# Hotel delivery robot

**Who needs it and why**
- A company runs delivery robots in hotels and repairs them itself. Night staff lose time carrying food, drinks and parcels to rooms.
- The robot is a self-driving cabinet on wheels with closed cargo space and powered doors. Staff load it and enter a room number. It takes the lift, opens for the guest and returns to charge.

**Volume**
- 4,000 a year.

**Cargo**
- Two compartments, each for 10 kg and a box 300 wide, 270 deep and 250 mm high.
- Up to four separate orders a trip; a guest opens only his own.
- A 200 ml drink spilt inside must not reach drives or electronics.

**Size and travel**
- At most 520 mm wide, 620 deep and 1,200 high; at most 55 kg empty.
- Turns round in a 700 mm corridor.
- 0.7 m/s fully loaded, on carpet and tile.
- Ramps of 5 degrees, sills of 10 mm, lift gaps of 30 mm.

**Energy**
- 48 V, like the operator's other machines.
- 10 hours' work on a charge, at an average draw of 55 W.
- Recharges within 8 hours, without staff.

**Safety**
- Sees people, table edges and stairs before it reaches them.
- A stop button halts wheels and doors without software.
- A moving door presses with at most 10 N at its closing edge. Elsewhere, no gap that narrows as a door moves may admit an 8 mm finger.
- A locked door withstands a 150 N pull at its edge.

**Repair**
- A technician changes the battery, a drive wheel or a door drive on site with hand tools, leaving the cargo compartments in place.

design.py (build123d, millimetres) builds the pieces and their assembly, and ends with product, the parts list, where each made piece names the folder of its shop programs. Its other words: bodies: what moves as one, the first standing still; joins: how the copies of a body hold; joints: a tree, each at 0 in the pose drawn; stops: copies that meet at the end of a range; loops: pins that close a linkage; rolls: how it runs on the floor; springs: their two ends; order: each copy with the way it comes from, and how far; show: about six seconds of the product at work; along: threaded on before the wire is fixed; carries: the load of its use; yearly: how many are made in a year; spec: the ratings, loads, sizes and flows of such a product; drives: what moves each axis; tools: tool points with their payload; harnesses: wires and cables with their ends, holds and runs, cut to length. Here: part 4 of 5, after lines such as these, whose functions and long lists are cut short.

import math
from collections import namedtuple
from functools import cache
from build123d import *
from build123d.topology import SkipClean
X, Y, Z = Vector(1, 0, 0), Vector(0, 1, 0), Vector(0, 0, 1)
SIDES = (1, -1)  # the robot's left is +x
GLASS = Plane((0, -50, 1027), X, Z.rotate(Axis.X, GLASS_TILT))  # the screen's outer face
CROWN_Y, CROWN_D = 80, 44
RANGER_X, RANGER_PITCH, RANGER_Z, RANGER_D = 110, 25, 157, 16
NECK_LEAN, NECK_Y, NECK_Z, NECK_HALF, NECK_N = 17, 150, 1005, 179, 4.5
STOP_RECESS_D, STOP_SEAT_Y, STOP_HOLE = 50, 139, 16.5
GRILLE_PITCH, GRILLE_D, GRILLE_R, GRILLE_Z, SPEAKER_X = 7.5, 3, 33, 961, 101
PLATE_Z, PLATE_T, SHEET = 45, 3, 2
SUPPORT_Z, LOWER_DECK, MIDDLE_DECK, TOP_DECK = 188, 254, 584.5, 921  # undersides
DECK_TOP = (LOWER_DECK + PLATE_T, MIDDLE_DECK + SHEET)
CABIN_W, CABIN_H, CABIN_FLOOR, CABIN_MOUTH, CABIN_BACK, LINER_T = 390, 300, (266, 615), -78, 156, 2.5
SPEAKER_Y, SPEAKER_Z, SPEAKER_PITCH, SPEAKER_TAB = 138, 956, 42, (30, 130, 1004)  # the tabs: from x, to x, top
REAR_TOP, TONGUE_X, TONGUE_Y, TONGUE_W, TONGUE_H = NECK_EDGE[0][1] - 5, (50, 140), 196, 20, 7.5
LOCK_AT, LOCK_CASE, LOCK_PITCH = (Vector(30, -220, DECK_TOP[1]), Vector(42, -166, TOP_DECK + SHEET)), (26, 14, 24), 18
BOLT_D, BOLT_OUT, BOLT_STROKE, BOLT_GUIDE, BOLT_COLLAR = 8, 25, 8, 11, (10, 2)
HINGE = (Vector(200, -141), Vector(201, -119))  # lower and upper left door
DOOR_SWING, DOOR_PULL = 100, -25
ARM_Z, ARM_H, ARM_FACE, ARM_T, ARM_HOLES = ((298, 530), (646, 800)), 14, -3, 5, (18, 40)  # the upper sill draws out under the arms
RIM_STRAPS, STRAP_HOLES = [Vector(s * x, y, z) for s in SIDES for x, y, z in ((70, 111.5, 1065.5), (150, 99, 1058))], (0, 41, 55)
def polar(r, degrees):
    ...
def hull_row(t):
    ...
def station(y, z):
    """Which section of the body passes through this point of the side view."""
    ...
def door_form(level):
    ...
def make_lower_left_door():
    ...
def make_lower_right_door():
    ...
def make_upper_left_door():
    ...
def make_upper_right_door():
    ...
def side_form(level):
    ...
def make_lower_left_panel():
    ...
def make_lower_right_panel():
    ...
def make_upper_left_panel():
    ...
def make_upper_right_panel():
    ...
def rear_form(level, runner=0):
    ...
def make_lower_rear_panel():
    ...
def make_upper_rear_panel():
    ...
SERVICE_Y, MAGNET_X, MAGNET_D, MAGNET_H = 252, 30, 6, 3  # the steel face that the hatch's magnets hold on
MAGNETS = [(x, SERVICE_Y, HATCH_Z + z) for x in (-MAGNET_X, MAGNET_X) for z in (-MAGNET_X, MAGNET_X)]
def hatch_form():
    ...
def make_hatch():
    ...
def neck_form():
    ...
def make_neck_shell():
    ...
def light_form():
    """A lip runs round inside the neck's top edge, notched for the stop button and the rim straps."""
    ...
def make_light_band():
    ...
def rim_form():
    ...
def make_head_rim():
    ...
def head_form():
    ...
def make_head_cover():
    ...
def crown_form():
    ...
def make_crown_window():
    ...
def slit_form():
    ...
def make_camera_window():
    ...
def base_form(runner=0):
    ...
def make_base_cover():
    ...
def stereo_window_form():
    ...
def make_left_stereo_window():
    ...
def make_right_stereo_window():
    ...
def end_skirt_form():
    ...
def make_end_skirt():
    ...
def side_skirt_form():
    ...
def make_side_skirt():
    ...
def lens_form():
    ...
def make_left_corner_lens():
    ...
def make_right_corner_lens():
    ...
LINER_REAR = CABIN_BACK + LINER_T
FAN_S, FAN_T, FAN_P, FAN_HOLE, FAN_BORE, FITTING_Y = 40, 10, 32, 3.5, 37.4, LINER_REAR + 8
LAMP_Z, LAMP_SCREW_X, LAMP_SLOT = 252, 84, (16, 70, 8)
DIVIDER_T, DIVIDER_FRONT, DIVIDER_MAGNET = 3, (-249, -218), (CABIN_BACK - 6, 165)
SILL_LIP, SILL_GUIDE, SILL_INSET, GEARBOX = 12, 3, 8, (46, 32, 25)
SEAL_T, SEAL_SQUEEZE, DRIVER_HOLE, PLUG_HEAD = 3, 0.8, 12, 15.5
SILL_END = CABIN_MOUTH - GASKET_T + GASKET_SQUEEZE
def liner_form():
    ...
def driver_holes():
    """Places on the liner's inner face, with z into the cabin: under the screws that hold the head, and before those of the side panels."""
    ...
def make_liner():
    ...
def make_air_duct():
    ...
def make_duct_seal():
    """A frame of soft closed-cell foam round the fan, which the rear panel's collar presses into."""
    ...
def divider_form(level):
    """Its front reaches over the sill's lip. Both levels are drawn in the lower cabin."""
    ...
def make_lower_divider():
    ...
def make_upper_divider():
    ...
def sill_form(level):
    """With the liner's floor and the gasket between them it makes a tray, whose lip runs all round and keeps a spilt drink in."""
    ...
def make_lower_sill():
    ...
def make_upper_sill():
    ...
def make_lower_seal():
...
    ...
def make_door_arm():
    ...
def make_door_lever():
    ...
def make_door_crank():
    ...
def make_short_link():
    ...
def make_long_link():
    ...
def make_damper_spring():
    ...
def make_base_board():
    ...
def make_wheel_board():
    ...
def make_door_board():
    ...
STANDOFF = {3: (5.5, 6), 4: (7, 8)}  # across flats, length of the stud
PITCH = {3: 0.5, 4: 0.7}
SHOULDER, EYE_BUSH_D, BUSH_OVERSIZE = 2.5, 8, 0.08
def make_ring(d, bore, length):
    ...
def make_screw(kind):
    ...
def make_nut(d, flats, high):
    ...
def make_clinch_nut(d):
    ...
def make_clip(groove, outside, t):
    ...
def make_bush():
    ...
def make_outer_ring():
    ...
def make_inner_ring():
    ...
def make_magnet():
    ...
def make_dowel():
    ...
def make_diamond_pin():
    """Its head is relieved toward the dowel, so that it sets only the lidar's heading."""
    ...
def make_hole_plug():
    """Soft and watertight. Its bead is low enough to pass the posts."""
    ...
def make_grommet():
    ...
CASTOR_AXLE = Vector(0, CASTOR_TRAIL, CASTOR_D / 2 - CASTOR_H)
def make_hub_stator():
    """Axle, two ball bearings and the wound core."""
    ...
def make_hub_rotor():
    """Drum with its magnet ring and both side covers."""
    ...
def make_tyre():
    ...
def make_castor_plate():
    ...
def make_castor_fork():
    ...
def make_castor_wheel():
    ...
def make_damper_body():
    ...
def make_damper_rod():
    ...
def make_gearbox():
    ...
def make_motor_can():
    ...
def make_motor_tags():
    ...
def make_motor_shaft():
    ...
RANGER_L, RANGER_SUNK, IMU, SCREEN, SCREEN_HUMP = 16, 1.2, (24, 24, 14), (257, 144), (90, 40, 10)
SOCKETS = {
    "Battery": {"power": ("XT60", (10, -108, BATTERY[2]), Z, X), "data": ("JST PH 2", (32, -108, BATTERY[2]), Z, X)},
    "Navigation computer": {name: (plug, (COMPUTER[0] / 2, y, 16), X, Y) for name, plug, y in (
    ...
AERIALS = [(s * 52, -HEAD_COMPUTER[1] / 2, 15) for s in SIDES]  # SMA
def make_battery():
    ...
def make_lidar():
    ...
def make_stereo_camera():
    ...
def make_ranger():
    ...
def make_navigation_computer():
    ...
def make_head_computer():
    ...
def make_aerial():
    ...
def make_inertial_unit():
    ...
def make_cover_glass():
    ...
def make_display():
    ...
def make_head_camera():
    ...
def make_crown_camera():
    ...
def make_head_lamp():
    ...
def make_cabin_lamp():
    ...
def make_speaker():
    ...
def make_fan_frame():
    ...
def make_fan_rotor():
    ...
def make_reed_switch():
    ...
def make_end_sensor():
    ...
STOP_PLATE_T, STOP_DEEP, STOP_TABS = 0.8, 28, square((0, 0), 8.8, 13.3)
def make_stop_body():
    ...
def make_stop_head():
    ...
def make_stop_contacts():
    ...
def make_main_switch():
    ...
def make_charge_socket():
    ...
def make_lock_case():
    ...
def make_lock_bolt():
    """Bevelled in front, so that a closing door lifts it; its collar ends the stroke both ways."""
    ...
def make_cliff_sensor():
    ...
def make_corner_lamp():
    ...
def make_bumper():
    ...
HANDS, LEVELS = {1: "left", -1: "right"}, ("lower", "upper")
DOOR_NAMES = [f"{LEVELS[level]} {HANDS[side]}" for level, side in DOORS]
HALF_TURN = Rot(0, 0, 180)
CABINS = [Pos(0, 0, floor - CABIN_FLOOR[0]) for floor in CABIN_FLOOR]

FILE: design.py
CASTORS = [hand(s, p) + Z * CASTOR_H for p in (FRONT_CASTOR, Vector(CASTOR_X, CASTOR_Y)) for s in SIDES]
DAMPER_WAY = Vector(0, DAMPER_HIGH[0] - DAMPER_LOW[0], DAMPER_HIGH[1] - DAMPER_LOW[1]).normalized()
HUBS = [at((s * TRACK / 2, AXLE_Y, WHEEL_D / 2), X * s, Z) for s in SIDES]
BEARINGS = [at(hand(s, HINGE[level]) + Z * z, -Z if z == MIDDLE_DECK else Z) for level, s in DOORS for z in BEARING_Z[level]]
STOP_AT = at((0, STOP_SEAT_Y + STOP_PLATE_T, NECK_Z), Y, -X)
EYE_X = DAMPER_X - EYE_W / 2


def mirrored(frame):
    """The place of a moulding's other hand."""
    return at(hand(-1, frame.origin), hand(-1, frame.z_dir), -hand(-1, frame.x_dir))


def outward(x, place, way=1):
    """A place on each side of the robot, on an axis across it."""
    return [at((s * x, *place), X * s * way, Y) for s in SIDES]


def ranger_place(x):
    front, _, _, _, half, n, _ = hull_row(station(0, RANGER_Z))
    return at((x, front * (1 - (abs(x) / half) ** n) ** (1 / n) + RANGER_SUNK, RANGER_Z), -Y, X)


PLACES |= {
    "Castor bracket": BRACKETS, "Charging contact": CONTACTS, "Pedestal web": [w.location for w in WEBS],
    "Bearing hanger": HANGERS, "Rim strap": [at(p, -Y, -Z) for p in RIM_STRAPS], "Post": POSTS,
    "Axle clamp": [Pos(s * CLAMP_X, AXLE_Y, WHEEL_D / 2) for s in SIDES], "Pivot tube": outward(TUBE_X[0], (PIVOT_Y, PIVOT_Z)),
    "Pivot bush": outward(TUBE_X[0], (PIVOT_Y, PIVOT_Z), -1) + outward(TUBE_X[1], (PIVOT_Y, PIVOT_Z)),
    "Pivot clip": outward(PIVOT_GROOVE[0] + 0.05, (PIVOT_Y, PIVOT_Z)),
    "Hub stator": HUBS, "Hub rotor": HUBS, "Tyre": HUBS,
    "Castor plate": [Pos(p) for p in CASTORS], "Castor fork": [Pos(p) for p in CASTORS], "Castor wheel": [at(p + CASTOR_AXLE, X) for p in CASTORS],
    "Damper body": [at((s * DAMPER_X, *DAMPER_HIGH), -DAMPER_WAY, X) for s in SIDES],
    "Damper rod": [at((s * DAMPER_X, *DAMPER_LOW), DAMPER_WAY, X) for s in SIDES],
    "Damper spring": [at(Vector(s * DAMPER_X, *DAMPER_LOW) + DAMPER_WAY * SPRING_SEAT, DAMPER_WAY, X) for s in SIDES],
    "Eye bush": outward(EYE_X, DAMPER_LOW) + outward(EYE_X, DAMPER_HIGH), "Short spacer": outward(ROCKER_X[0] + PLATE_T, DAMPER_LOW),
    "Long spacer": outward(WALL_X, DAMPER_HIGH),
    "Stop sleeve": outward(ROCKER_X[0] - SLEEVE[1], DAMPER_LOW), "Lock nut": outward(EYE_X + EYE_W, DAMPER_LOW) + outward(WALL_IN, DAMPER_HIGH, -1),
    "Lower door shaft": [on_side(s, HINGE[0], SHAFT_Z[0][0], FLAT_WAY) for s in SIDES],
    "Upper door shaft": [on_side(s, HINGE[1], SHAFT_Z[1][0], FLAT_WAY) for s in SIDES],
    "Shaft clip": [on_side(s, HINGE[level], z, 180) for level, s in DOORS for z in CLIP_Z[level]], "Bearing outer ring": BEARINGS,
    "Bearing inner ring": BEARINGS,
    "Door arm": [a for arms in ARMS for a in arms], "Door lever": LEVERS, "Door crank": CRANKS,
    **{name: [on_side(s, HINGE[k] + polar(THROW, LEVER_WAY[k]), LEVER_Z - (LEVER_T + SHOULDER) / 2, LINK_WAY[k], s * (1 - 2 * k)) for s in SIDES]
       for k, name in enumerate(("Short link", "Long link"))},
    "Lock case": LOCKS, "Lock bolt": LOCKS, "Corner lamp": GLOWS, "Cliff sensor": CLIFFS,
    "Sill gasket": [at((0, SILL_END, floor), Y, -X) for floor in CABIN_FLOOR],
    "Door gearbox": MOTORS, "Door motor": MOTORS, "Motor tags": MOTORS,
    "Motor shaft": [on_side(s, MOTOR_AT[k], DECK_TOP[1], LEVER_WAY[k], -1) for k, s in DOORS], "End sensor": SENSORS,
    "Wheel board": [p.location for p in WHEEL_BOARD_AT], "Stereo camera": [p.location for p in STEREO], "Grommet": [Pos(p) for p in GROMMETS],
    **{name: [Pos(LIDAR_AT + Vector(*p, -LIDAR_MOUNT[2]))] for name, p in zip(("Dowel", "Diamond pin"), LIDAR_DOWELS)},
    "Ranger": [ranger_place(s * (RANGER_X + k * RANGER_PITCH / 2)) for s in SIDES for k in SIDES],
    "Speaker": [at((s * SPEAKER_X, SPEAKER_Y, SPEAKER_Z), Y, X) for s in SIDES], "Aerial": [at(HEAD_COMPUTER_AT + Vector(p), -Y) for p in AERIALS],
    "Air duct": DUCTS, "Duct seal": DUCT_MOUTHS, "Hole plug": [cabin * place for cabin in CABINS for place in driver_holes()],
    "Fan frame": FANS, "Fan rotor": FANS, "Cabin lamp": [at((0, FITTING_Y, floor + LAMP_Z), Y, -X) for floor in CABIN_FLOOR],
    "Divider switch": [at((0, LINER_REAR, floor + DIVIDER_MAGNET[1]), Y, -X) for floor in CABIN_FLOOR],
    "Magnet": [at(p, Y) for p in MAGNETS] + [at((-MAGNET_H / 2, DIVIDER_MAGNET[0], floor + DIVIDER_MAGNET[1]), X) for floor in CABIN_FLOOR]
    + [crank * Pos(SENSE_R, 0, CRANK_TOP - MAGNET_SUNK) for crank in CRANKS]}

if __name__ == "__main__":
    assembly = Compound(children=[
        door_form(0).frame.location * make_lower_left_door(),  # Lower left door-1
        mirrored(door_form(0).frame) * make_lower_right_door(),  # Lower right door-1
        side_form(0).frame.location * make_lower_left_panel(),  # Lower left panel-1
        mirrored(side_form(0).frame) * make_lower_right_panel(),  # Lower right panel-1
        rear_form(0).frame.location * make_lower_rear_panel(),  # Lower rear panel-1
        sill_form(0).frame.location * make_lower_sill(),  # Lower sill-1
        Pos(0, 0, CABIN_FLOOR[0] + SILL_LIP - SEAL_T) * make_lower_seal(),  # Lower seal-1
        door_form(1).frame.location * make_upper_left_door(),  # Upper left door-1

        mirrored(door_form(1).frame) * make_upper_right_door(),  # Upper right door-1
        side_form(1).frame.location * make_upper_left_panel(),  # Upper left panel-1
        mirrored(side_form(1).frame) * make_upper_right_panel(),  # Upper right panel-1
        rear_form(1).frame.location * make_upper_rear_panel(),  # Upper rear panel-1
        sill_form(1).frame.location * make_upper_sill(),  # Upper sill-1
        Pos(0, 0, CABIN_FLOOR[1] + SILL_LIP - SEAL_T) * make_upper_seal(),  # Upper seal-1
        hatch_form().frame.location * make_hatch(),  # Hatch-1
        neck_form().frame.location * make_neck_shell(),  # Neck shell-1
        light_form().frame.location * make_light_band(),  # Light band-1
        rim_form().frame.location * make_head_rim(),  # Head rim-1
        head_form().frame.location * make_head_cover(),  # Head cover-1
        crown_form().frame.location * make_crown_window(),  # Crown window-1
        slit_form().frame.location * make_camera_window(),  # Camera window-1
        base_form().frame.location * make_base_cover(),  # Base cover-1
        band_form().frame.location * make_black_band(),  # Black band-1
        stereo_window_form().frame.location * make_left_stereo_window(),  # Left stereo window-1
        mirrored(stereo_window_form().frame) * make_right_stereo_window(),  # Right stereo window-1
        *[place * end_skirt_form().frame.location * piece for piece in [make_end_skirt()] for place in (Location(), HALF_TURN)],  # End skirt
        *[place * side_skirt_form().frame.location * piece for piece in [make_side_skirt()] for place in (Location(), HALF_TURN)],  # Side skirt
        *[place * lens_form().frame.location * piece for piece in [make_left_corner_lens()] for place in (Location(), HALF_TURN)],  # Left corner lens
        *[place * mirrored(lens_form().frame) * piece for piece in [make_right_corner_lens()] for place in (Location(), HALF_TURN)],  # Right corner lens
        *[place * piece for piece in [make_bumper()] for place in (Location(), HALF_TURN)],  # Bumper
        *[place * piece for piece in [make_left_corner_stay()] for place in (Location(), HALF_TURN)],  # Left corner stay
        *[place * piece for piece in [make_right_corner_stay()] for place in (Location(), HALF_TURN)],  # Right corner stay
        *[place * liner_form().frame.location * piece for piece in [make_liner()] for place in CABINS],  # Liner
        CABINS[0] * divider_form(0).frame.location * make_lower_divider(),  # Lower divider-1
        CABINS[1] * divider_form(1).frame.location * make_upper_divider(),  # Upper divider-1
        Location() * make_base_plate(),  # Base plate-1
        Location() * make_left_chassis_wall(),  # Left chassis wall-1
        Location() * make_right_chassis_wall(),  # Right chassis wall-1
        Location() * make_battery_tray(),  # Battery tray-1
        Location() * make_battery_strap(),  # Battery strap-1
        Location() * make_contact_carrier(),  # Contact carrier-1
        Location() * make_support_plate(),  # Support plate-1
        Location() * make_lidar_shield(),  # Lidar shield-1
        Location() * make_lower_deck(),  # Lower deck-1
        Location() * make_middle_deck(),  # Middle deck-1
        BEARER_AT * make_liner_bearer(),  # Liner bearer-1
        Location() * make_deck_keel(),  # Deck keel-1
        Location() * make_top_deck(),  # Top deck-1
        Location() * make_head_bracket(),  # Head bracket-1
        Location() * make_back_frame(),  # Back frame-1
        Location() * make_service_panel(),  # Service panel-1
        ROCKER_AT * make_left_rocker(),  # Left rocker-1
        ROCKER_AT * make_right_rocker(),  # Right rocker-1
        at((0, PIVOT_Y, PIVOT_Z), X) * make_pivot_shaft(),  # Pivot shaft-1
        Pos(0, BATTERY_Y, STRAP_TOP - PAD_T) * make_battery_pad(),  # Battery pad-1
        Pos(LIDAR_AT) * make_lidar_mount(),  # Lidar mount-1
        BASE_BOARD_AT.location * make_base_board(),  # Base board-1
        DOOR_BOARD_AT.location * make_door_board(),  # Door board-1
        BATTERY_AT * make_battery(),  # Battery-1
        Pos(LIDAR_AT) * make_lidar(),  # Lidar-1
        COMPUTER_AT * make_navigation_computer(),  # Navigation computer-1
        Pos(IMU_AT) * make_inertial_unit(),  # Inertial unit-1
        Pos(HEAD_COMPUTER_AT) * make_head_computer(),  # Head computer-1
        GLASS.location * make_cover_glass(),  # Cover glass-1
        GLASS.location * make_display(),  # Display-1
        HEAD_CAMERA_AT.location * make_head_camera(),  # Head camera-1
        Pos(0, CROWN_Y, HEAD_KNEE.Z - SHEET) * make_crown_camera(),  # Crown camera-1
        at((0, HEAD_LAMP_Y, HEAD_LAMP_Z), Y, X) * make_head_lamp(),  # Head lamp-1
        STOP_AT * make_stop_body(),  # Stop button body-1
        STOP_AT * make_stop_head(),  # Stop button head-1
        STOP_AT * make_stop_contacts(),  # Stop button contacts-1
        at((0, STOP_SEAT_Y - 2.5, NECK_Z), -Y) * make_ring(20, 16, 4),  # Stop button nut-1
        at((0, STOP_SEAT_Y, NECK_Z), Y) * make_ring(STOP_RECESS_D - 7, STOP_HOLE, STOP_PLATE_T),  # Stop button plate-1
        at(SWITCH_AT, Y, X) * make_main_switch(),  # Main switch-1
        at(SOCKET_AT, Y, X) * make_charge_socket(),  # Charge socket-1
        at(SOCKET_AT - Y * SHEET, -Y) * make_nut(SOCKET_D, 15, 3),  # Socket nut-1
        *[place * piece for piece in [make_castor_bracket()] for place in PLACES["Castor bracket"]],  # Castor bracket
        *[place * piece for piece in [make_charging_contact()] for place in PLACES["Charging contact"]],  # Charging contact
        *[place * piece for piece in [make_pedestal_web()] for place in PLACES["Pedestal web"]],  # Pedestal web
        *[place * piece for piece in [make_bearing_hanger()] for place in PLACES["Bearing hanger"]],  # Bearing hanger
        *[place * piece for piece in [make_rim_strap()] for place in PLACES["Rim strap"]],  # Rim strap
        *[place * piece for piece in [make_post()] for place in PLACES["Post"]],  # Post
        *[place * piece for piece in [make_axle_clamp()] for place in PLACES["Axle clamp"]],  # Axle clamp
        *[place * piece for piece in [make_pivot_tube()] for place in PLACES["Pivot tube"]],  # Pivot tube
        *[place * piece for piece in [make_bush()] for place in PLACES["Pivot bush"]],  # Pivot bush
        *[place * piece for piece in [make_clip(10, 20, 1.2)] for place in PLACES["Pivot clip"]],  # Pivot clip
        *[place * piece for piece in [make_hub_stator()] for place in PLACES["Hub stator"]],  # Hub stator
        *[place * piece for piece in [make_hub_rotor()] for place in PLACES["Hub rotor"]],  # Hub rotor
        *[place * piece for piece in [make_tyre()] for place in PLACES["Tyre"]],  # Tyre
        *[place * piece for piece in [make_castor_plate()] for place in PLACES["Castor plate"]],  # Castor plate
        *[place * piece for piece in [make_castor_fork()] for place in PLACES["Castor fork"]],  # Castor fork
        *[place * piece for piece in [make_castor_wheel()] for place in PLACES["Castor wheel"]],  # Castor wheel
        *[place * piece for piece in [make_damper_body()] for place in PLACES["Damper body"]],  # Damper body
        *[place * piece for piece in [make_damper_rod()] for place in PLACES["Damper rod"]],  # Damper rod
        *[place * piece for piece in [make_damper_spring()] for place in PLACES["Damper spring"]],  # Damper spring
        *[place * piece for piece in [make_ring(EYE_BUSH_D, 6.2, EYE_W)] for place in PLACES["Eye bush"]],  # Eye bush
        *[place * piece for piece in [make_ring(12, 6.4, 10)] for place in PLACES["Short spacer"]],  # Short spacer
        *[place * piece for piece in [make_ring(12, 6.4, 30)] for place in PLACES["Long spacer"]],  # Long spacer
        *[place * piece for piece in [make_ring(SLEEVE[0], 6.2, SLEEVE[1])] for place in PLACES["Stop sleeve"]],  # Stop sleeve
        *[place * piece for piece in [make_nut(6, 10, 7)] for place in PLACES["Lock nut"]],  # Lock nut
        *[place * piece for piece in [make_lower_door_shaft()] for place in PLACES["Lower door shaft"]],  # Lower door shaft
        *[place * piece for piece in [make_upper_door_shaft()] for place in PLACES["Upper door shaft"]],  # Upper door shaft
        *[place * piece for piece in [make_clip(6, 12, 0.7)] for place in PLACES["Shaft clip"]],  # Shaft clip
        *[place * piece for piece in [make_outer_ring()] for place in PLACES["Bearing outer ring"]],  # Bearing outer ring
        *[place * piece for piece in [make_inner_ring()] for place in PLACES["Bearing inner ring"]],  # Bearing inner ring
        *[place * piece for piece in [make_door_arm()] for place in PLACES["Door arm"]],  # Door arm
        *[place * piece for piece in [make_door_lever()] for place in PLACES["Door lever"]],  # Door lever
        *[place * piece for piece in [make_door_crank()] for place in PLACES["Door crank"]],  # Door crank
        *[place * piece for piece in [make_short_link()] for place in PLACES["Short link"]],  # Short link
        *[place * piece for piece in [make_long_link()] for place in PLACES["Long link"]],  # Long link
        *[place * piece for piece in [make_gearbox()] for place in PLACES["Door gearbox"]],  # Door gearbox
        *[place * piece for piece in [make_motor_can()] for place in PLACES["Door motor"]],  # Door motor
        *[place * piece for piece in [make_motor_tags()] for place in PLACES["Motor tags"]],  # Motor tags
        *[place * piece for piece in [make_motor_shaft()] for place in PLACES["Motor shaft"]],  # Motor shaft
        *[place * piece for piece in [make_end_sensor()] for place in PLACES["End sensor"]],  # End sensor
        *[place * piece for piece in [make_lock_case()] for place in PLACES["Lock case"]],  # Lock case
        *[place * piece for piece in [make_lock_bolt()] for place in PLACES["Lock bolt"]],  # Lock bolt
        *[place * piece for piece in [make_corner_lamp()] for place in PLACES["Corner lamp"]],  # Corner lamp
        *[place * piece for piece in [make_cliff_sensor()] for place in PLACES["Cliff sensor"]],  # Cliff sensor
        *[place * piece for piece in [make_sill_gasket()] for place in PLACES["Sill gasket"]],  # Sill gasket
        *[place * piece for piece in [make_wheel_board()] for place in PLACES["Wheel board"]],  # Wheel board
        *[place * piece for piece in [make_stereo_camera()] for place in PLACES["Stereo camera"]],  # Stereo camera
        *[place * piece for piece in [make_grommet()] for place in PLACES["Grommet"]],  # Grommet
        *[place * piece for piece in [make_dowel()] for place in PLACES["Dowel"]],  # Dowel
        *[place * piece for piece in [make_diamond_pin()] for place in PLACES["Diamond pin"]],  # Diamond pin
        *[place * piece for piece in [make_ranger()] for place in PLACES["Ranger"]],  # Ranger
        *[place * piece for piece in [make_speaker()] for place in PLACES["Speaker"]],  # Speaker
        *[place * piece for piece in [make_aerial()] for place in PLACES["Aerial"]],  # Aerial
        *[place * piece for piece in [make_air_duct()] for place in PLACES["Air duct"]],  # Air duct
        *[place * piece for piece in [make_duct_seal()] for place in PLACES["Duct seal"]],  # Duct seal
        *[place * piece for piece in [make_hole_plug()] for place in PLACES["Hole plug"]],  # Hole plug
        *[place * piece for piece in [make_fan_frame()] for place in PLACES["Fan frame"]],  # Fan frame
        *[place * piece for piece in [make_fan_rotor()] for place in PLACES["Fan rotor"]],  # Fan rotor
        *[place * piece for piece in [make_cabin_lamp()] for place in PLACES["Cabin lamp"]],  # Cabin lamp
        *[place * piece for piece in [make_reed_switch()] for place in PLACES["Divider switch"]],  # Divider switch
        *[place * piece for piece in [make_magnet()] for place in PLACES["Magnet"]],  # Magnet
        *[place * piece for piece in [make_screw("Cap screw M6x30")] for place in PLACES["Cap screw M6x30"]],  # Cap screw M6x30
        *[place * piece for piece in [make_screw("Cap screw M6x55")] for place in PLACES["Cap screw M6x55"]],  # Cap screw M6x55
        *[place * piece for piece in [make_screw("Countersunk screw M3x6")] for place in PLACES["Countersunk screw M3x6"]],  # Countersunk screw M3x6
        *[place * piece for piece in [make_screw("Screw M3x10")] for place in PLACES["Screw M3x10"]],  # Screw M3x10
        *[place * piece for piece in [make_screw("Screw M3x5")] for place in PLACES["Screw M3x5"]],  # Screw M3x5
        *[place * piece for piece in [make_screw("Screw M3x6")] for place in PLACES["Screw M3x6"]],  # Screw M3x6
        *[place * piece for piece in [make_screw("Screw M3x8")] for place in PLACES["Screw M3x8"]],  # Screw M3x8
        *[place * piece for piece in [make_screw("Screw M4x10")] for place in PLACES["Screw M4x10"]],  # Screw M4x10
        *[place * piece for piece in [make_screw("Screw M4x12")] for place in PLACES["Screw M4x12"]],  # Screw M4x12
        *[place * piece for piece in [make_screw("Screw M4x6")] for place in PLACES["Screw M4x6"]],  # Screw M4x6
        *[place * piece for piece in [make_screw("Screw M4x8")] for place in PLACES["Screw M4x8"]],  # Screw M4x8
        *[place * piece for piece in [make_screw("Screw M5x10")] for place in PLACES["Screw M5x10"]],  # Screw M5x10
        *[place * piece for piece in [make_screw("Screw M5x16")] for place in PLACES["Screw M5x16"]],  # Screw M5x16
        *[place * piece for piece in [make_screw("Screw M5x8")] for place in PLACES["Screw M5x8"]],  # Screw M5x8
        *[place * piece for piece in [make_screw("Screw M6x12")] for place in PLACES["Screw M6x12"]],  # Screw M6x12
        *[place * piece for piece in [make_screw("Set screw M3x4")] for place in PLACES["Set screw M3x4"]],  # Set screw M3x4
        *[place * piece for piece in [make_screw("Set screw M4x6")] for place in PLACES["Set screw M4x6"]],  # Set screw M4x6
        *[place * piece for piece in [make_screw("Shoulder screw M3x4")] for place in PLACES["Shoulder screw M3x4"]],  # Shoulder screw M3x4
        *[place * piece for piece in [make_screw("Standoff M3x8")] for place in PLACES["Standoff M3x8"]],  # Standoff M3x8
        *[place * piece for piece in [make_screw("Standoff M4x30")] for place in PLACES["Standoff M4x30"]],  # Standoff M4x30
        *[place * piece for piece in [make_screw("Tapping screw 2.9x9.5")] for place in PLACES["Tapping screw 2.9x9.5"]],  # Tapping screw 2.9x9.5
        *[place * piece for piece in [make_screw("Tapping screw 4.2x13")] for place in PLACES["Tapping screw 4.2x13"]],  # Tapping screw 4.2x13
        *[place * piece for piece in [make_screw("Tapping screw 4.2x16")] for place in PLACES["Tapping screw 4.2x16"]],  # Tapping screw 4.2x16
        *[place * piece for piece in [make_screw("Tapping screw 2.9x16")] for place in PLACES["Tapping screw 2.9x16"]],  # Tapping screw 2.9x16
        *[place * piece for piece in [make_clinch_nut(3)] for place in PLACES["Clinch nut M3"]],  # Clinch nut M3
        *[place * piece for piece in [make_clinch_nut(4)] for place in PLACES["Clinch nut M4"]],  # Clinch nut M4
        *[place * piece for piece in [make_clinch_nut(5)] for place in PLACES["Clinch nut M5"]],  # Clinch nut M5
        *[place * piece for piece in [make_clinch_nut(6)] for place in PLACES["Clinch nut M6"]],  # Clinch nut M6
    ])

# ---------------------------------------------------------------- the product
WHITE, BLACK, GREY, SMOKE = "#f3f3f1 plastic", "#17181a plastic", "#c9cbcd plastic", "#1c1e24 plastic"
STEEL, ALUMINIUM = "steel DC01", "aluminium 5052-H32"


def xyz(v):
    return [round(c, 4) for c in Vector(v)]


def each(number, *pieces):
    return [f"{piece}-{number}" for piece in pieces]


def set_of(*names):
    return [copy for name in names for copy in FIX[name][2]]


def made(material, finish, *names, **more):
    return {name: {"folder": name.lower().replace(" ", "_"), "material": material, "finish": finish, **more} for name in names}


def unit(sold_as, material, finish, grams, threads=None, **more):
    return {"bought": sold_as, "material": material, "finish": finish, "grams": grams, **({"threads": threads} if threads else {}), **more}


def thread(d, start, way, length, male=False, pitch=None):
    return {"male": male, "d": d, "pitch": pitch or PITCH[d], "from": xyz(start), "to": xyz(Vector(start) + way * length)}


def fastener(kind):
    (d, length), size, origin = size_of(kind), kind.split()[-1], (0, 0, 0)
    if kind.startswith("Standoff"):
        flats, stud = STANDOFF[d]
        return unit(f"brass spacer pillar M{d:g} x {length:g} with {stud} mm stud, {flats} across flats", "brass", "brass",
                    round(0.0074 * flats**2 * length, 1),
                    [thread(d, origin, -Z, stud, True), thread(d, Z * length, -Z, stud)])
    if kind.startswith("Shoulder"):
        return unit("low-head hex socket shoulder screw M3 x 4, shoulder 4 x 2.5, class 12.9", "steel", "blackened steel", 0.7,
                    [thread(d, origin, -Z, length, True)])
    if kind.startswith("Countersunk"):
        head = (COUNTERSINK - d) / 2
        return unit(f"countersunk screw {size}, cross recess, class 4.8, to DIN 965", "steel", "zinc steel", 0.4,
                    [thread(d, -Z * head, -Z, length - head, True)])
    return {"bought": {"Screw": "ISO7380", "Cap": "ISO4762", "Set": "ISO4026", "Tapping": "TAPPING"}[kind.split()[0]] + " " + size}


HUB_MOTOR = "hub servo motor 6.5 inch, 48 V 150 W, 6 N m rated, 12 N m peak, Hall sensors and 4096 count encoder, solid tyre"
GEAR_MOTOR = "self-locking worm gear motor 24 V 10 rpm, 1 N m, with overload clutch 0.6 N m, 46 x 32, D shaft 6 mm, 2.8 mm tabs"
CASTOR = "swivel castor 65 x 24, plate 60 x 60, double ball race, thread guards, 50 kg"
DAMPER = "hydraulic shock absorber 90 to 118 between eyes, with spring seats"
TOUCH_SCREEN = "touch display 11.6 inch 1920 x 1080 with bonded cover glass, USB-C, 5 V 6 W"
STOP_BUTTON = "emergency stop switch for a 16 mm hole, 30 mm mushroom, twist release, 2 NC, 24 V 1 A"
LOCK = "solenoid latch bolt 24 V 0.2 A, sprung out, bevelled bolt 8 mm, stroke 8, 300 N across, with JST PH socket"
CHARGE_SOCKET = "circular panel socket GX12, 2 pins, 125 V 5 A, with nut"
FAN = "axial fan 40 x 40 x 10, 12 V, 11 m3/h"
BALL_BEARING = "flanged ball bearing F688-2RS, 8 x 16 x 5"
PIECES = {
    **made("PC-ABS", WHITE, *[f"{door.capitalize()} {part}" for door in DOOR_NAMES for part in ("door", "panel")],
           "Lower rear panel", "Upper rear panel", "Hatch", "Neck shell", "Head rim", "Head cover", "Base cover"),
    **made("ABS", BLACK, "Black band", "End skirt", "Side skirt", "Air duct"),
    **made("ABS", GREY, "Liner", "Lower divider", "Upper divider", "Lower sill", "Upper sill"),
    **made("PC", SMOKE, "Crown window", "Camera window", "Left stereo window", "Right stereo window"),
    **made("PC", "#aeb0b8 plastic", "Light band"),
    **made("PC", "#3c4150 plastic", "Left corner lens", "Right corner lens"),
    **made("foam", "black rubber", "Lower seal", "Upper seal", "Sill gasket", "Battery pad", "Duct seal"),
    **made(STEEL, "zinc steel", "Base plate", "Battery tray", "Battery strap", "Support plate", "Pedestal web", "Service panel", "Liner bearer",
           "Deck keel"),
    **made("mild steel S235", "zinc steel", "Left chassis wall", "Right chassis wall", "Bearing hanger", "Left corner stay", "Right corner stay"),
    **made(STEEL, "white paint", "Lower deck", "Lidar shield"),
    **made("mild steel S235", "black paint", "Left rocker", "Right rocker", "Pivot tube", "Castor bracket"),
    **made(ALUMINIUM, "aluminium", "Middle deck", "Top deck", "Head bracket", "Back frame"),
    **made("aluminium 6063-T6", "aluminium", "Post"),
    **made("aluminium 6061-T6", "aluminium", "Axle clamp", "Lidar mount"),
    **made("acetal (POM)", BLACK, "Contact carrier"),
    **made("brass C260", "nickel", "Charging contact"),
    **made("hardened shaft steel", "steel", "Pivot shaft", "Lower door shaft", "Upper door shaft"),
    **made("stainless steel 304", "stainless steel", "Short link", "Long link", "Rim strap"),
    **made("sintered steel", "blackened steel", "Door arm", "Door lever", "Door crank"),
    **made("spring steel", "zinc steel", "Damper spring"),
    **made("FR4", "green plastic", "Base board", "Wheel board", "Door board"),
    **{f"Clinch nut M{d}": {"bought": f"CLINCH M{d}"} for d in CLINCH},
    # Set screws, shoulder screws and all screws of the chassis have a locking patch, for which the standards' names have no word
    **{kind: fastener(kind) for kind, _, _ in FIX.values()},
    **{name: {"bought": standard} for name, standard in (("Lock nut", "ISO7040 M6"), ("Pivot clip", "DIN6799 10"), ("Shaft clip", "DIN6799 6"),
                                                         ("Dowel", "ISO2338 2.5x8"), ("Magnet", "MAGNET 6x3"))},
    "Charge socket": unit(CHARGE_SOCKET, "zinc alloy", "nickel", 6, [thread(SOCKET_D, (0, 0, -0.5), -Z, 8.5, True, 1)]),
    "Socket nut": unit(CHARGE_SOCKET, "zinc alloy", "nickel", 1.6, [thread(SOCKET_D, (0, 0, 0), Z, 3, pitch=1)]),
    "Lock case": unit(LOCK, "steel and copper", "zinc steel", 38, [thread(3, (s * LOCK_PITCH / 2, 0, 0), Z, 5) for s in SIDES]),
    "Lock bolt": unit(LOCK, "steel", "nickel", 14),
    "Cliff sensor": unit("infrared time-of-flight cliff sensor, 20 to 600 mm, 4 degree beam, 100 Hz, 5 V 20 mA", "abs", BLACK, 5,
                         [thread(3, (s * CLIFF_PITCH / 2, 0, 0), Z, 6) for s in SIDES]),
    "Corner lamp": unit("LED light bar 44 mm, 5 V 0.4 W", "aluminium and PC", "white plastic", 3),
    "Hub stator": unit(HUB_MOTOR, "steel", "steel", 1400), "Hub rotor": unit(HUB_MOTOR, "aluminium", "black paint", 1150),
    "Tyre": unit(HUB_MOTOR, "polyurethane", "dark grey rubber", 450),
    "Castor plate": unit(CASTOR, "steel", "zinc steel", 120), "Castor fork": unit(CASTOR, "steel", "zinc steel", 110),
    "Castor wheel": unit(CASTOR, "polyurethane on nylon", "grey plastic", 80),
    "Damper body": unit(DAMPER, "aluminium", "black paint", 45), "Damper rod": unit(DAMPER, "steel", "chrome", 35),
    "Diamond pin": unit("diamond-head locating pin 2.5 m6 x 8, hardened", "hardened steel", "steel", 0.26),
    "Eye bush": unit("steel spacer sleeve 8 x 6.2 x 10", "steel", "steel", 1.6),
    "Stop sleeve": unit("buffer sleeve 16 x 22, polyurethane on a steel core, bore 6.2", "polyurethane on steel", BLACK, 8),
    "Short spacer": unit("aluminium round spacer M6 x 10, plain, outside 12", "aluminium", "aluminium", 2.2),
    "Long spacer": unit("aluminium round spacer M6 x 30, plain, outside 12", "aluminium", "aluminium", 6.6),
    "Pivot bush": unit("flanged plain bush 12 x 14 x 12, flange 20, plastic", "plastic", "grey plastic", 0.94),
    "Bearing outer ring": unit(BALL_BEARING, "bearing steel", "steel", 2.9), "Bearing inner ring": unit(BALL_BEARING, "bearing steel", "steel", 1.4),
    "Door gearbox": unit(GEAR_MOTOR, "zinc alloy", "zinc alloy", 95, [thread(3, (*p, 0), -Z, 5) for p in MOTOR_SCREWS]),
    "Door motor": unit(GEAR_MOTOR, "nickel steel", "nickel", 52),
    "Motor tags": unit(GEAR_MOTOR, "brass", "brass", 0.22), "Motor shaft": unit(GEAR_MOTOR, "steel", "steel", 8.6),
    "End sensor": unit("flat Hall proximity sensor 28 x 10 x 6.5, 15 mT, 12 V 10 mA, NPN, with JST PH socket", "pbt", BLACK, 4),
    "Battery": unit("lithium-ion battery pack 13S 48 V 15 Ah, with 20 A fuse, protection board, thermistor and CAN", "cells in an ABS case", "#27477a plastic",
                    3800),
    "Lidar": unit("2D time-of-flight lidar 270 degrees, 25 m, USB, 5 V 2.5 W", "aluminium and PC", BLACK, 170),
    "Stereo camera": unit("stereo depth camera module, USB, 5 V 1.5 W", "aluminium", "black paint", 25,
                          [thread(3, (s * CAMERA_SCREW, 0, 0), Z, 5) for s in SIDES]),
    "Ranger": unit("ultrasonic range sensor 16 mm with driver, 5 V 15 mA", "aluminium", BLACK, 6),
    "Bumper": unit("safety contact edge 18 x 6, self-adhesive, with 8k2 end resistor", "rubber EPDM", "black rubber", 65),
    "Navigation computer": unit("fanless navigation computer, 12 V 15 W, CAN, USB, Ethernet", "aluminium", "black paint", 450),
    "Inertial unit": unit("six-axis inertial sensor module, UART, 5 V 40 mA", "aluminium", "black paint", 20),
    "Head computer": unit("Android computer with Wi-Fi, 4G and audio amplifier, 12 V 10 W", "aluminium", "black paint", 330,
                          [thread(6.35, p, -Y, 7, True, 0.706) for p in AERIALS]),
    "Aerial": unit("rod antenna 2.4 and 5 GHz, SMA", "abs", BLACK, 9, [thread(6.35, (0, 0, 0), Z, 7, pitch=0.706)]),
    "Cover glass": unit(TOUCH_SCREEN, "glass", "#0b0c10 plastic", 180), "Display": unit(TOUCH_SCREEN, "glass and steel", "#1d3f8f plastic", 480),
    "Head camera": unit("stereo depth camera module 87 x 58 degrees, 0.2 to 4 m, USB, 5 V 1.5 W", "aluminium", "black paint", 28,
                        [thread(3, (s * CAMERA_SCREW, 0, 0), Z, 5) for s in SIDES]),
    "Crown camera": unit("infrared ceiling camera module, USB, 5 V 1 W", "aluminium", "black paint", 20,
                         [thread(3, (s * 13, 0, 0), -Z, 5) for s in SIDES]),
    "Head lamp": unit("addressable RGB LED bar 200 mm, 5 V 2 W", "aluminium", "aluminium", 15),
    "Cabin lamp": unit("LED light bar 180 mm, 12 V 2 W", "aluminium and PC", "white plastic", 28),
    "Speaker": unit("loudspeaker 52 mm, 4 ohm 3 W", "steel", "black paint", 60),
    "Fan frame": unit(FAN, "pbt, glass-filled", BLACK, 9.9), "Fan rotor": unit(FAN, "pbt, glass-filled, on a steel ring magnet", "dark grey plastic", 6.8),
    "Divider switch": unit("reed switch 28 x 8 x 6, self-adhesive, normally open", "abs", "white plastic", 3),
    "Stop button body": unit(STOP_BUTTON, "pa6", BLACK, 5, [thread(16, (0, 0, -0.5), -Z, 9, True, 1)]),
    "Stop button head": unit(STOP_BUTTON, "pa6", "red plastic", 6),
    "Stop button nut": unit(STOP_BUTTON, "pa6", "grey plastic", 1.5, [thread(16, (0, 0, 0), Z, 4, pitch=1)]),
    "Stop button contacts": unit(STOP_BUTTON, "pa6", "grey plastic", 5),
    "Stop button plate": unit("emergency stop backing plate 43 mm, hole 16.5", "pvc", "yellow plastic", 1.4),
    "Main switch": unit("round rocker switch, hole 20, on-off, 6 A 60 V DC", "pa66", BLACK, 5),
    "Hole plug": unit("silicone blanking plug for a 12 mm hole, 2.5 mm panel", "silicone", "grey rubber", 0.6, flexible=True),
    "Grommet": unit("rubber grommet for a 40 mm hole, 40 x 32, 2 mm panel", "rubber", "black rubber", 6.93, flexible=True)}

BODIES, JOINTS, STOPS, LOOPS, SPRINGS, DRIVES = {"frame": ["Base plate-1"]}, [], [], [], [], []

def joint(name, on, copies, point, axis, span=None, kind="hinge", **more):
    BODIES[name] = copies
    JOINTS.append({"name": name, "type": kind, "on": on, "moves": name, "at": xyz(point), "axis": xyz(axis),
                   **({"range": list(span)} if span else {}), **more})


def damper_length(degrees):
    eye = Vector(0, *DAMPER_LOW).rotate(Axis.X, degrees) - Vector(0, PIVOT_Y, PIVOT_Z).rotate(Axis.X, degrees) + Vector(0, PIVOT_Y, PIVOT_Z)
    return (Vector(0, *DAMPER_HIGH) - eye).length


for n, (s, side) in enumerate(HANDS.items(), 1):
    rocker, low, high = f"{side} rocker", Vector(s * DAMPER_X, *DAMPER_LOW), Vector(s * DAMPER_X, *DAMPER_HIGH)
    joint(rocker, "frame", [f"{rocker.capitalize()}-1", f"Pivot bush-{n + 2}", *set_of(("axle clamp", s), ("front castor", s), ("damper foot", s)),
                            *[nut for nut, _, _ in NUTS[f"{rocker.capitalize()}-1"]],
                            *each(n, "Pivot tube", "Pivot bush", "Axle clamp", "Hub stator", "Castor plate", "Stop sleeve", "Short spacer",
                                  "Eye bush", "Lock nut")], (s * CLAMP_X, PIVOT_Y, PIVOT_Z), X, ROCK)
    joint(f"{side} wheel", rocker, each(n, "Hub rotor", "Tyre"), HUBS[n - 1].position, X)
    joint(f"{side} damper", "frame", each(n, "Damper body"), high, X, (-8.5, 5.5))
    joint(f"{side} damper rod", f"{side} damper", each(n, "Damper rod"), low, -DAMPER_WAY,
          [round(damper_length(a) - DAMPER_L, 1) for a in ROCK[::-1]], "slide")
    LOOPS.append({"between": [f"{side} damper rod", rocker], "at": xyz(low), "axis": xyz(X)})
    STOPS += [{"joint": rocker, "at": a, "between": [f"Stop sleeve-{n}", f"{side.capitalize()} chassis wall-1"]} for a in ROCK]
    SPRINGS.append({"copy": f"Damper spring-{n}", "from": [f"{side} damper rod", xyz(low + DAMPER_WAY * SPRING_SEAT)],
                    "to": [f"{side} damper", xyz(high - DAMPER_WAY * SPRING_SEAT)]})
    DRIVES.append({"joint": f"{side} wheel", "by": each(n, "Hub stator", "Hub rotor"), "rated": 6, "peak": 12, "speed": 556})
for n, p in enumerate(CASTORS, 1):
    side = HANDS[math.copysign(1, p.X)]
    castor = f"{'front' if p.Y < 0 else 'rear'} {side} castor"
    joint(castor, f"{side} rocker" if p.Y < 0 else "frame", each(n, "Castor fork"), p, Z)
    joint(f"{castor} wheel", castor, each(n, "Castor wheel"), p + CASTOR_AXLE, X)
for k, ((level, s), door) in enumerate(zip(DOORS, DOOR_NAMES)):
    n, twin, throw = k + 1, k % 2 + 1, hand(s, polar(THROW, LEVER_WAY[level])) + Z * (LEVER_Z - LEVER_T / 2 - SHOULDER / 2)
    joint(f"{door} lock", "frame", [f"Lock bolt-{n}"], LOCKS[k].position, Z, (0, BOLT_STROKE), "slide")
    DRIVES.append({"joint": f"{door} lock", "by": each(n, "Lock case", "Lock bolt"), "rated": 2, "peak": 4, "speed": 100})
    joint(f"{door} door", "frame", [f"{door.capitalize()} door-1", f"{LEVELS[level].capitalize()} door shaft-{twin}", f"Door lever-{n}",
                                    *named("Shaft clip", *CLIPS[k]), *named("Door arm", 2 * n - 1, 2 * n),
                                    *named("Bearing inner ring", 2 * n - 1, 2 * n),
                                    *set_of(("arms", k), ("lever", k), ("lever pin", k), ("leaf", k))], hand(s, HINGE[level]) + Z * ARM_Z[level][0],
          Z * s, (0, DOOR_SWING), after={f"{door} lock": BOLT_STROKE})
    # Crank and link have no range of their own: they go only as far as their door
    joint(f"{door} crank", "frame", [*each(n, "Motor shaft", "Door crank"), f"Magnet-{n + 6}"] + set_of(("crank", k), ("crank pin", k)),
          CRANKS[k].position, Z * s)
    joint(f"{door} link", f"{door} crank", each(twin, ("Short link", "Long link")[level]), hand(s, MOTOR_AT[level]) + throw, Z * s)
    LOOPS.append({"between": [f"{door} link", f"{door} door"], "at": xyz(hand(s, HINGE[level]) + throw), "axis": xyz(Z)})
    # The motor turns the crank, and the door follows one to one; its clutch gives way before a knock bends the link
    DRIVES.append({"joint": f"{door} door", "by": each(n, "Door gearbox", "Motor shaft"), "rated": 0.6, "peak": 0.6, "speed": 48})
joint("stop button", "frame", ["Stop button head-1"], STOP_AT.position, -Y, (0, 4), "slide", holds_by=each(1, "Stop button head", "Stop button body"))

GLUED = {"Head cover-1": each(1, "Cover glass", "Crown window", "Camera window"), "Light band-1": each(1, "Neck shell", "Head rim"),
         "Hatch-1": named("Magnet", 1, 2, 3, 4),
         "Base cover-1": each(1, "Left stereo window", "Right stereo window") + named("Ranger"), "Lower sill-1": ["Lower seal-1", "Sill gasket-1"],
         "Upper sill-1": ["Upper seal-1", "Sill gasket-2"], "Battery strap-1": ["Battery pad-1"],
         **{f"Air duct-{n}": [f"Duct seal-{n}"] for n in range(1, 5)},
         **{f"End skirt-{n}": each(n, "Bumper", "Left corner lens", "Right corner lens") for n in (1, 2)},
         **{f"Liner-{n}": [f"Divider switch-{n}"] for n in (1, 2)}, **{f"{level.capitalize()} divider-1": [f"Magnet-{n}"] for n, level in enumerate(LEVELS, 5)},
         **{f"Door crank-{n}": [f"Magnet-{n + 6}"] for n in range(1, 5)}, "Lower deck-1": named("Bearing outer ring", 1, 3),
         "Middle deck-1": named("Bearing outer ring", 2, 4, 5, 7),
         **{f"Bearing hanger-{n}": named("Bearing outer ring", 4 + 2 * n) for n in (1, 2)}}
PRESSED = {"Lidar mount-1": each(1, "Dowel", "Diamond pin"), **{sheet: [nut for nut, _, _ in nuts] for sheet, nuts in NUTS.items()},
           **{f"Pivot tube-{n}": named("Pivot bush", n, n + 2) for n in (1, 2)}}
JOINS = [[copy, host, how] for how, table in (("glue", GLUED), ("press", PRESSED)) for host, copies in table.items() for copy in copies]
JOINS += [["Pivot tube-1", "Left rocker-1", "weld"], ["Pivot tube-2", "Right rocker-1", "weld"], ["Main switch-1", "Service panel-1", "snap"]]
JOINS += [[magnet, "Service panel-1", "magnet"] for magnet in GLUED["Hatch-1"]] + [[f"{level.capitalize()} divider-1", f"Liner-{n}", "rests"] for n, level in enumerate(LEVELS, 1)]
HOLE_PLUGS = {n: named("Hole plug")[(n - 1) * count:n * count] for n in (1, 2) for count in [len(driver_holes())]}
JOINS += [[copy, f"Liner-{n}", "snap"] for n, copies in HOLE_PLUGS.items() for copy in copies]


def put(copies, way, travel=60, **more):
    """One step; the way is where the copies come from, or a list of straight moves."""
    return [{"put": [copies] if isinstance(copies, str) else copies, **more,
             **({"path": [xyz(move) for move in way]} if isinstance(way, list) else {"from": xyz(way), "travel": travel})}]


def first(*copies):
    return [{"put": list(copies)}]


def drive_in(*names, through=None):
    """A step for each screw of these sets; through is the way to the opening by which they come into the frame."""
    screws = [(copy, place.z_axis.direction, size_of(kind)[1] + 4) for kind, places, copies in map(FIX.get, names)
              for place, copy in zip(places, copies)]
    return [step for copy, way, travel in screws for step in put(copy, way if through is None else [way * 50, through * 450], travel)]


def aside(name, work, way, travel=60):
    """A group that is built on the bench, and then put in."""
    return [{"group": name, "steps": work}, *put("@" + name, way, travel)]


def clinched(sheet):
    """The start of a group: a sheet, and its clinch nuts, a face at a time."""
    faces = {}
    for nut, _, place in NUTS[sheet]:
        faces.setdefault(tuple(xyz(place.z_axis.direction)), []).append(nut)
    return first(sheet) + [step for way, nuts in faces.items() for step in put(nuts, way, 5)]


def put_clinched(sheets, way):
    return [step for sheet in sheets for step in aside(f"{sheet.lower()} with nuts", clinched(sheet), way)]


def bearings(*numbers):
    return [step for n in numbers for step in put(each(n, "Bearing outer ring", "Bearing inner ring"), BEARINGS[n - 1].z_axis.direction, 8)]


def rocker_steps(n, s):
    name, out = f"{HANDS[s]} rocker", X * s
    work = first(f"{name.capitalize()}-1") + put(f"Pivot tube-{n}", out, 100) + clinched(f"{name.capitalize()}-1")[1:]
    work += put(f"Pivot bush-{n}", -out, 15) + put(f"Pivot bush-{n + 2}", out, 15)
    work += put(each(n, "Hub stator", "Hub rotor", "Tyre"), -Z) + put(f"Axle clamp-{n}", -Z) + drive_in(("axle clamp", s))
    castor = put(each(n, "Castor plate", "Castor fork", "Castor wheel"), -Z) + drive_in(("front castor", s))
    strut = first(f"Damper body-{n}") + put(f"Damper spring-{n}", -DAMPER_WAY, 70) + put(f"Damper rod-{n}", -DAMPER_WAY, 70) + put(named("Eye bush", n, n + 2), out, 12)
    return (aside(name, work, out, 220) + put(f"Pivot clip-{n}", -Y, 20) + put(f"Long spacer-{n}", out) + put(f"Short spacer-{n}", Z) + aside(f"{HANDS[s]} strut", strut, Z) + drive_in(("damper head", s))
            + put(f"Lock nut-{n + 2}", -out, 16) + put(f"Stop sleeve-{n}", -out, 30) + drive_in(("damper foot", s)) + put(f"Lock nut-{n}", out, 12) + castor)


def stay_steps(n):
    turn, s = CORNERS[n - 1]
    work = first(f"{HANDS[s].capitalize()} corner stay-{(n + 1) // 2}") + put(f"Cliff sensor-{n}", CLIFFS[n - 1].z_axis.direction) + drive_in(("cliff", n))
    return aside(f"corner stay {n}", work, [Vector(-3 * s, 3).rotate(Axis.Z, turn), Z * 150]) + drive_in(("stay", n))


def shaft_steps(k):
    (level, s), n = DOORS[k], k + 1
    work = first(f"{LEVELS[level].capitalize()} door shaft-{k % 2 + 1}") + put(f"Door arm-{2 * n - 1}", -Z, 80) + put(f"Door arm-{2 * n}", Z, 80) + drive_in(("arms", k))
    lever = put(f"Door lever-{n}", Z * (1 - 2 * level), 14) + drive_in(("lever", k))
    clips = [put(clip, X * s, 40) for clip in named("Shaft clip", *CLIPS[k])]
    return aside(f"{DOOR_NAMES[k]} shaft", work + clips[0] + ([] if level else lever), Z, 20) + (lever if level else clips[1])


def lock_steps(level):
    return [step for k, door in enumerate(DOORS) if door[0] == level for step in put(each(k + 1, "Lock case", "Lock bolt"), Z) + drive_in(("lock", k))]


def skirt_steps(n, s):
    work = first(f"End skirt-{n}") + put(f"Bumper-{n}", -Y * s)
    for k, lens in enumerate(each(n, "Left corner lens", "Right corner lens"), 2 * n - 1):
        work += aside(f"corner light {k}", first(lens) + put(f"Corner lamp-{k}", -GLOWS[k - 1].z_axis.direction) + drive_in(("corner lamp", k)), Z)
    return aside(("front skirt", "rear skirt")[n - 1], work, -Y * s, 130) + drive_in(("end skirt", s))


def cabin_steps(level):
    n = level + 1
    work = first(f"Liner-{n}") + put(named("Air duct", 2 * n - 1, 2 * n) + each(n, "Cabin lamp", "Divider switch"), Y)
    work += put(each(n, "Fan frame", "Fan rotor"), Y) + drive_in(("ducts", level), ("fan", level), ("lamp", level)) + put(named("Duct seal", 2 * n - 1, 2 * n), Y)
    work += [step for copy, place in zip(HOLE_PLUGS[n], driver_holes()) for step in put(copy, [place.z_axis.direction * 60, -Y * 200])]
    work += aside(f"{LEVELS[level]} divider", first(f"{LEVELS[level].capitalize()} divider-1") + put(f"Magnet-{n + 4}", X), -Y, 250)
    return aside(f"{LEVELS[level]} cabin", work, [Z * 1.2, Y * 500])


# For service the pack and the wheels come off downward, and the base cover forward, which opens lidar, cameras and wheel boards. The rear
# panels open the fuses, base board, door board, computer, fans and lamps. With the doors open, four screws free the black band and the upper
# sill, which opens the door motors, end sensors and lower locks; each has its own plug. The side panels and the head are unscrewed from the
# cabins, through plugged holes in the liners; the head lifts once the neck is off.
ORDER = [
    # chassis
    *clinched("Base plate-1"), *put_clinched(CHASSIS_WALLS, Z), *drive_in("walls"),
    *aside("dock contacts", first("Contact carrier-1") + put(named("Charging contact"), -Z) + drive_in("contacts"), -Z), *drive_in("carrier"),
    *put_clinched(["Castor bracket-1"], X), *put_clinched(["Castor bracket-2"], -X), *drive_in("castor brackets"),
    *[step for n in (3, 4) for step in put(each(n, "Castor plate", "Castor fork", "Castor wheel"), -Z)], *drive_in("rear castors"),
    *drive_in(("wheel boards", "standoffs")), *put(named("Wheel board"), Z, 150), *drive_in("wheel boards"),
    *put("Pivot shaft-1", X, 260), *rocker_steps(1, 1), *rocker_steps(2, -1), *[step for n in range(1, 5) for step in stay_steps(n)],
    *aside("strap", first("Battery strap-1") + put("Battery pad-1", -Z, 90), Z, 150), *drive_in("strap"),
    *aside("pack", first("Battery tray-1") + put("Battery-1", Z), -Z, 100), *drive_in("tray"),
    # sensors
    *aside("support", clinched("Support plate-1") + put(named("Grommet"), Z, 10) + put(named("Stereo camera"), STEREO[0].z_dir) + drive_in("stereo"),
           Z), *drive_in("support"),
    *aside("lidar mount", first("Lidar mount-1") + put(PRESSED["Lidar mount-1"], Z), Z), *drive_in("lidar mount"), *put("Lidar-1", Z), *drive_in("lidar"),
    *put("Lidar shield-1", Z), *drive_in("shield"),
    *put("Inertial unit-1", Z), *drive_in("imu"),
    *put_clinched(named("Pedestal web"), Z), *drive_in("web feet"),
    # frame and door drives
    *aside("lower deck", clinched("Lower deck-1") + bearings(1, 3) + put(named("Post"), Z) + drive_in("posts") + put("Lower sill-1", Z) + drive_in("lower sill") + put("Lower seal-1", -Y), Z),
    *drive_in("web tops"), *put("Sill gasket-1", Z),
    *shaft_steps(0), *shaft_steps(1),
    *aside("middle deck", clinched("Middle deck-1") + bearings(2, 4, 5, 7) + put_clinched(["Liner bearer-1"], Z) + put("Deck keel-1", -Z)
           + drive_in("bearer", "keel hanger", "keel") + lock_steps(0)
           + [step for n in range(1, 5) for step in put(each(n, "Door gearbox", "Door motor", "Motor tags", "Motor shaft"),
                                                        Z)] + drive_in("motors") + put(named("End sensor"), Z) + drive_in("sensors")
           + [step for n in range(1, 5) for step in aside(f"crank {n}", first(f"Door crank-{n}") + put(f"Magnet-{n + 6}", Z, 8), -Z)]
           + drive_in(*[("crank", k) for k in range(4)]) + shaft_steps(2) + shaft_steps(3), Z, 260), *drive_in("middle deck"),
    *[step for link in named("Short link") + named("Long link") for step in put(link, -Z, 25)],
    *drive_in(*[(pin, k) for pin in ("lever pin", "crank pin") for k in range(4)]),
    *aside("top deck", clinched("Top deck-1") + put(named("Bearing hanger"), -Z) + drive_in("hangers") + bearings(6, 8) + put("Head computer-1", Z) + put(named("Aerial"), -Y, 10)
           + put("Head camera-1", HEAD_CAMERA_AT.z_dir) + lock_steps(1) + put(named("Speaker"), Y) + drive_in("head computer", "head camera", "speakers"), Z), *drive_in("top deck", through=Y),
    # shells, screwed from inside the empty frame
    *aside("upper sill", first("Upper sill-1") + put("Upper seal-1", -Y) + put("Sill gasket-2", Y), [Z * 10, -Y * 200]), *put("Black band-1", -Z, 30),
    *drive_in("upper sill", through=Y),
    *[step for k, (door, (_, s)) in enumerate(zip(DOOR_NAMES, DOORS))
      for step in put(f"{door.capitalize()} panel-1", X * s) + drive_in(("panel", k), through=Y)],
    *[step for k, (door, (_, s)) in enumerate(zip(DOOR_NAMES, DOORS))
      for step in put(f"{door.capitalize()} door-1", hand(s, polar(1, DOOR_PULL)), aside={f"Lock bolt-{k + 1}": xyz(Z * BOLT_STROKE)})
      + drive_in(("leaf", k), through=Y)],
    *aside("head", first("Head cover-1") + put("Crown window-1", GLASS.z_dir) + put("Camera window-1", -Z) + put(each(1, "Cover glass", "Display"), GLASS.z_dir)
           + aside("head bracket", clinched("Head bracket-1") + put("Crown camera-1", -Z) + put("Head lamp-1", Y) + drive_in("crown camera", "head lamp"), -GLASS.z_dir, 80) + drive_in("head cover"), Z, 100), *drive_in("head"),
    # cabins, back and the covers that come off for service
    *cabin_steps(0), *cabin_steps(1), *put_clinched(["Back frame-1"], [Z * 3, Y * 100]),
    *drive_in("back foot", "back frame", "liners", "back standoffs", ("door board", "standoffs")), *put("Door board-1", Y), *drive_in("door board"),
    *put("Navigation computer-1", Y), *drive_in("computer", ("base board", "standoffs")), *put("Base board-1", Y), *drive_in("base board"),
    *aside("service panel", first("Service panel-1") + put(each(1, "Main switch", "Charge socket"), Y, 30) + put("Socket nut-1", -Y, 15), Z),
    *drive_in("service", "service brace"),
    *aside("neck", first("Neck shell-1") + put("Light band-1", [-Y * 30, GLASS.z_dir * 60]) + put("Head rim-1", GLASS.z_dir)
           + put(named("Rim strap"), -Y) + drive_in("rim straps") + put("Stop button plate-1", Y) + put(each(1, "Stop button body", "Stop button head"), Y)
           + put("Stop button nut-1", -Y) + put("Stop button contacts-1", -Y), Y, 300), *drive_in("neck"),
    *put("Upper rear panel-1", [-Z * (TONGUE_H + 1), Y * 80]), *put("Lower rear panel-1", Y), *drive_in("rear panels"), *skirt_steps(2, -1),
    *aside("base cover", first("Base cover-1") + put(each(1, "Left stereo window", "Right stereo window") + named("Ranger"), -Y, 30), -Y, 350),
    *skirt_steps(1, 1),
    *put("Side skirt-1", X), *put("Side skirt-2", -X), *drive_in(("side skirt", 1), ("side skirt", -1)),
    *aside("hatch", first("Hatch-1") + put(GLUED["Hatch-1"], -Y), Y)]

# ---------------------------------------------------------------- wiring
# Rails, all from the base board:
#   48 V 15 Ah pack, 15 A fuse, soft-starting transistor switch -> VDRIVE, 6.3 A rated and 13 A peak -> a 7.5 A fuse for each wheel board (harness Power).
#   48 V, 3 A fuse, main switch (Service) -> VSYS: three converters, and the logic of the wheel boards.
#   Dock contacts (Tail) and charge socket (Service) -> a diode each, 5 A fuse, pack: 54.6 V 3.5 A, of which the waiting robot takes 1 A.
#   A brake chopper holds VDRIVE under 59 V; the suppressor lies behind the 15 A fuse.
#   24 V, 3 A fuse -> relay K2 -> door bridges, 1.3 A, and locks, 0.8 A; door board logic, fans and lamps 0.4 A (Trunk). On the door board
#     resettable fuses guard the thin wires: locks 1.1 A, fans and lamps 0.75 A, end sensors 0.2 A.
#   12 V 5 A: navigation computer 1.7 A behind a 3 A fuse (Computer), head computer 2 A (Trunk).
#   5 V 1 A: safety controller; behind a 0.75 A resettable fuse rangers, cliff sensors, corner lamps (Nose, Tail) and inertial unit (Inertial).
# The stop button has two channels (Trunk), and either stops the wheels without software: STOP_OK opens the VDRIVE switch and K2, and RUN
#   blocks the wheel bridges' high sides.
# Hub motors, 4.5 A rated and 9 A peak, with Hall sensors and encoder: wheel boards J2 and J3 (Left and Right wheel); their shorted windings brake.
# Door motors, limited to 0.33 A, end sensors and lower locks: door board J2 to J5 (Left and Right doors). Upper locks: J8 (Trunk).
# Fans, lamps, divider switches: door board J6 and J7 (Lower and Upper cabin).
# Bumpers and cliff sensors: safety controller (Nose, Tail). Lidar and stereo cameras: USB of the navigation computer. Display, cameras, lamp,
# speakers: head computer.
WHEEL_FEED, DOOR_FEED = "VDRIVE VSYS CANH GND RUN CANL", "+24V_DOOR +24V CANH GND GND CANL"
# Each board's sockets: family, place, turn, and the nets of the pins.
HEADERS = {
    "Base board": {"J1": ("XT60", -68, 39, 0, "GND VBAT"), "J2": ("PH", -83, 42, 0, "CANH CANL"),
                   **{f"J{n + 2}": ("Mini-Fit", u, 38, 180, WHEEL_FEED.replace("VDRIVE", f"VDRIVE{n}")) for n, u in ((1, -46), (2, -28))},
                   "J5": ("PH", -89, -23, 90, "+5V_OUT GND RANGE1 RANGE2 +5V_OUT GND RANGE3 RANGE4 BUMPER_F GND +5V_OUT GND CLIFF1 CLIFF2 +5V_OUT GLOW"),
                   "J6": ("PH", -89, 0.5, 90, "+5V_OUT GND IMU_TX IMU_RX"),
                   "J7": ("Micro-Fit", -6, 39, 180, "+12V_NAV GND CANH CANL"), "J8": ("VH", -89, 31, 90, "DOCK GND"),
                   "J9": ("PH", -89, 16, 90, "BUMPER_R GND +5V_OUT GLOW +5V_OUT GND CLIFF3 CLIFF4"),
                   "J10": ("VH", 28, 40, 0, "SWITCH VSYS CHARGE GND"), "J11": ("Micro-Fit", 47, 40, 0, DOOR_FEED),
                   "J12": ("Mini-Fit", 78, 39, 180, "+12V GND"), "J13": ("Mini-Fit", 64, 39, 180, "+24V STOP_OK +24V RUN")},
    "Wheel board": {"J1": ("Mini-Fit", 0, -10, 0, WHEEL_FEED), "J2": ("VH", 0, 44, 0, "U V W"),
                    "J3": ("PH", 0, 56, 0, "+5V GND HALL_A HALL_B HALL_C ENC_A ENC_B")},
    "Door board": {"J1": ("Micro-Fit", 60, 2, 90, DOOR_FEED),
                   **{f"J{n + 1}": ("XH", 29 - 15 * s, 14 * level - 42, 0, f"M{n}A M{n}B +12V_SENSE GND SHUT{n} +12V_SENSE GND OPEN{n}" + f" +24V_LOCK LOCK{n}" * (1 - level))
                      for n, (level, s) in enumerate(DOORS, 1)},
                   **{f"J{n + 5}": ("XH", u, v, 0, f"+12V_CABIN FAN{n} +12V_CABIN LAMP{n} DIVIDER{n} GND") for n, u, v in ((1, -14, -42), (2, 45, 42))},
                   "J8": ("XH", 62, 24, 90, "+24V_LOCK LOCK3 +24V_LOCK LOCK4")}}
COLOURS = {"GND": "black", "CANH": "yellow", "CANL": "green", "VBAT": "red", "VDRIVE": "red", "VSYS": "orange", "CHARGE": "brown", "DOCK": "brown", "U": "yellow",
           "V": "green", "W": "blue"}
HOMES = {"Battery": [BATTERY_AT], "Navigation computer": [COMPUTER_AT], "Inertial unit": [Pos(IMU_AT)], "Ranger": PLACES["Ranger"],
         "Cliff sensor": CLIFFS, "Corner lamp": GLOWS, "End sensor": SENSORS, "Lock case": LOCKS,
         "Bumper": [Location(), HALF_TURN], "Display": [GLASS.location], "Head computer": [Pos(HEAD_COMPUTER_AT)]}
HARNESSES = []


def header(board, ref, n=1, **more):
    return {"board": f"{board} board-{n}", "ref": ref, **more}


def plug(piece, name, n=1, **more):
    by, p, out, row = SOCKETS[piece][name]
    mouth = Plane(HOMES[piece][n - 1] * at(p, out, row))
    return {"on": f"{piece}-{n}", "by": by, "at": xyz(mouth.origin), "out": xyz(mouth.z_dir), "row": xyz(mouth.x_dir), **more}


def lead(copy, point, out, by="lead", row=None, **more):
    return {"on": copy, "by": by, "at": xyz(point), "out": xyz(out), **({} if row is None else {"row": xyz(row)}), **more}


def ties(d, *names, **more):
    return {name: {"tie": copy, "at": xyz(p + out * (d / 2 + 0.3)), "along": xyz(along), **more} for name in names for copy, p, out, along in [TIES[name]]}


def fork(point, along):
    return {"at": xyz(point), "along": xyz(Vector(along).normalized())}


def run(*via, **more):
    return {"via": [stop if isinstance(stop, (str, int)) else xyz(stop) for stop in via], **more}


def wires(a, b, nets, size, amps, skip=0, **heavy):
    """From end a, behind its first pins, to end b. heavy: size and amps of the nets that differ."""
    return [[net, f"{a}.{skip + pin}", f"{b}.{pin}", f"{gauge} {COLOURS.get(net, 'red' if net[0] == '+' else 'white')}", load]
            for pin, net in enumerate(nets.split(), 1) for gauge, load in [heavy.get(net, (size, 0.05 if "CAN" in net else amps))]]


def cable(kind, a, b, amps):
    return {"kind": kind, "d": 3.5, "from": a, "to": b, "amps": amps}


def harness(name, after, ends, runs, leads=(), holds=None, cables=()):
    HARNESSES.append({"name": name, "after": after, "ends": ends, "holds": holds or {}, "runs": runs, "wires": list(leads), "cables": list(cables)})


def nets_of(board, ref):
    return HEADERS[f"{board} board"][ref][-1]


# In the base. These are laid on the open chassis. Their tails hang out through the rear web's notch, below the lower deck, until the liners are
# in; then they are lifted into the deck's open slots and plugged on the back frame, the pack's last of all.
OPEN_CHASSIS, ON_BACK = "Inertial unit-1", {"after": "Base board-1"}
DRIVE_WIRE = ("AWG16 silicone", 3.2)
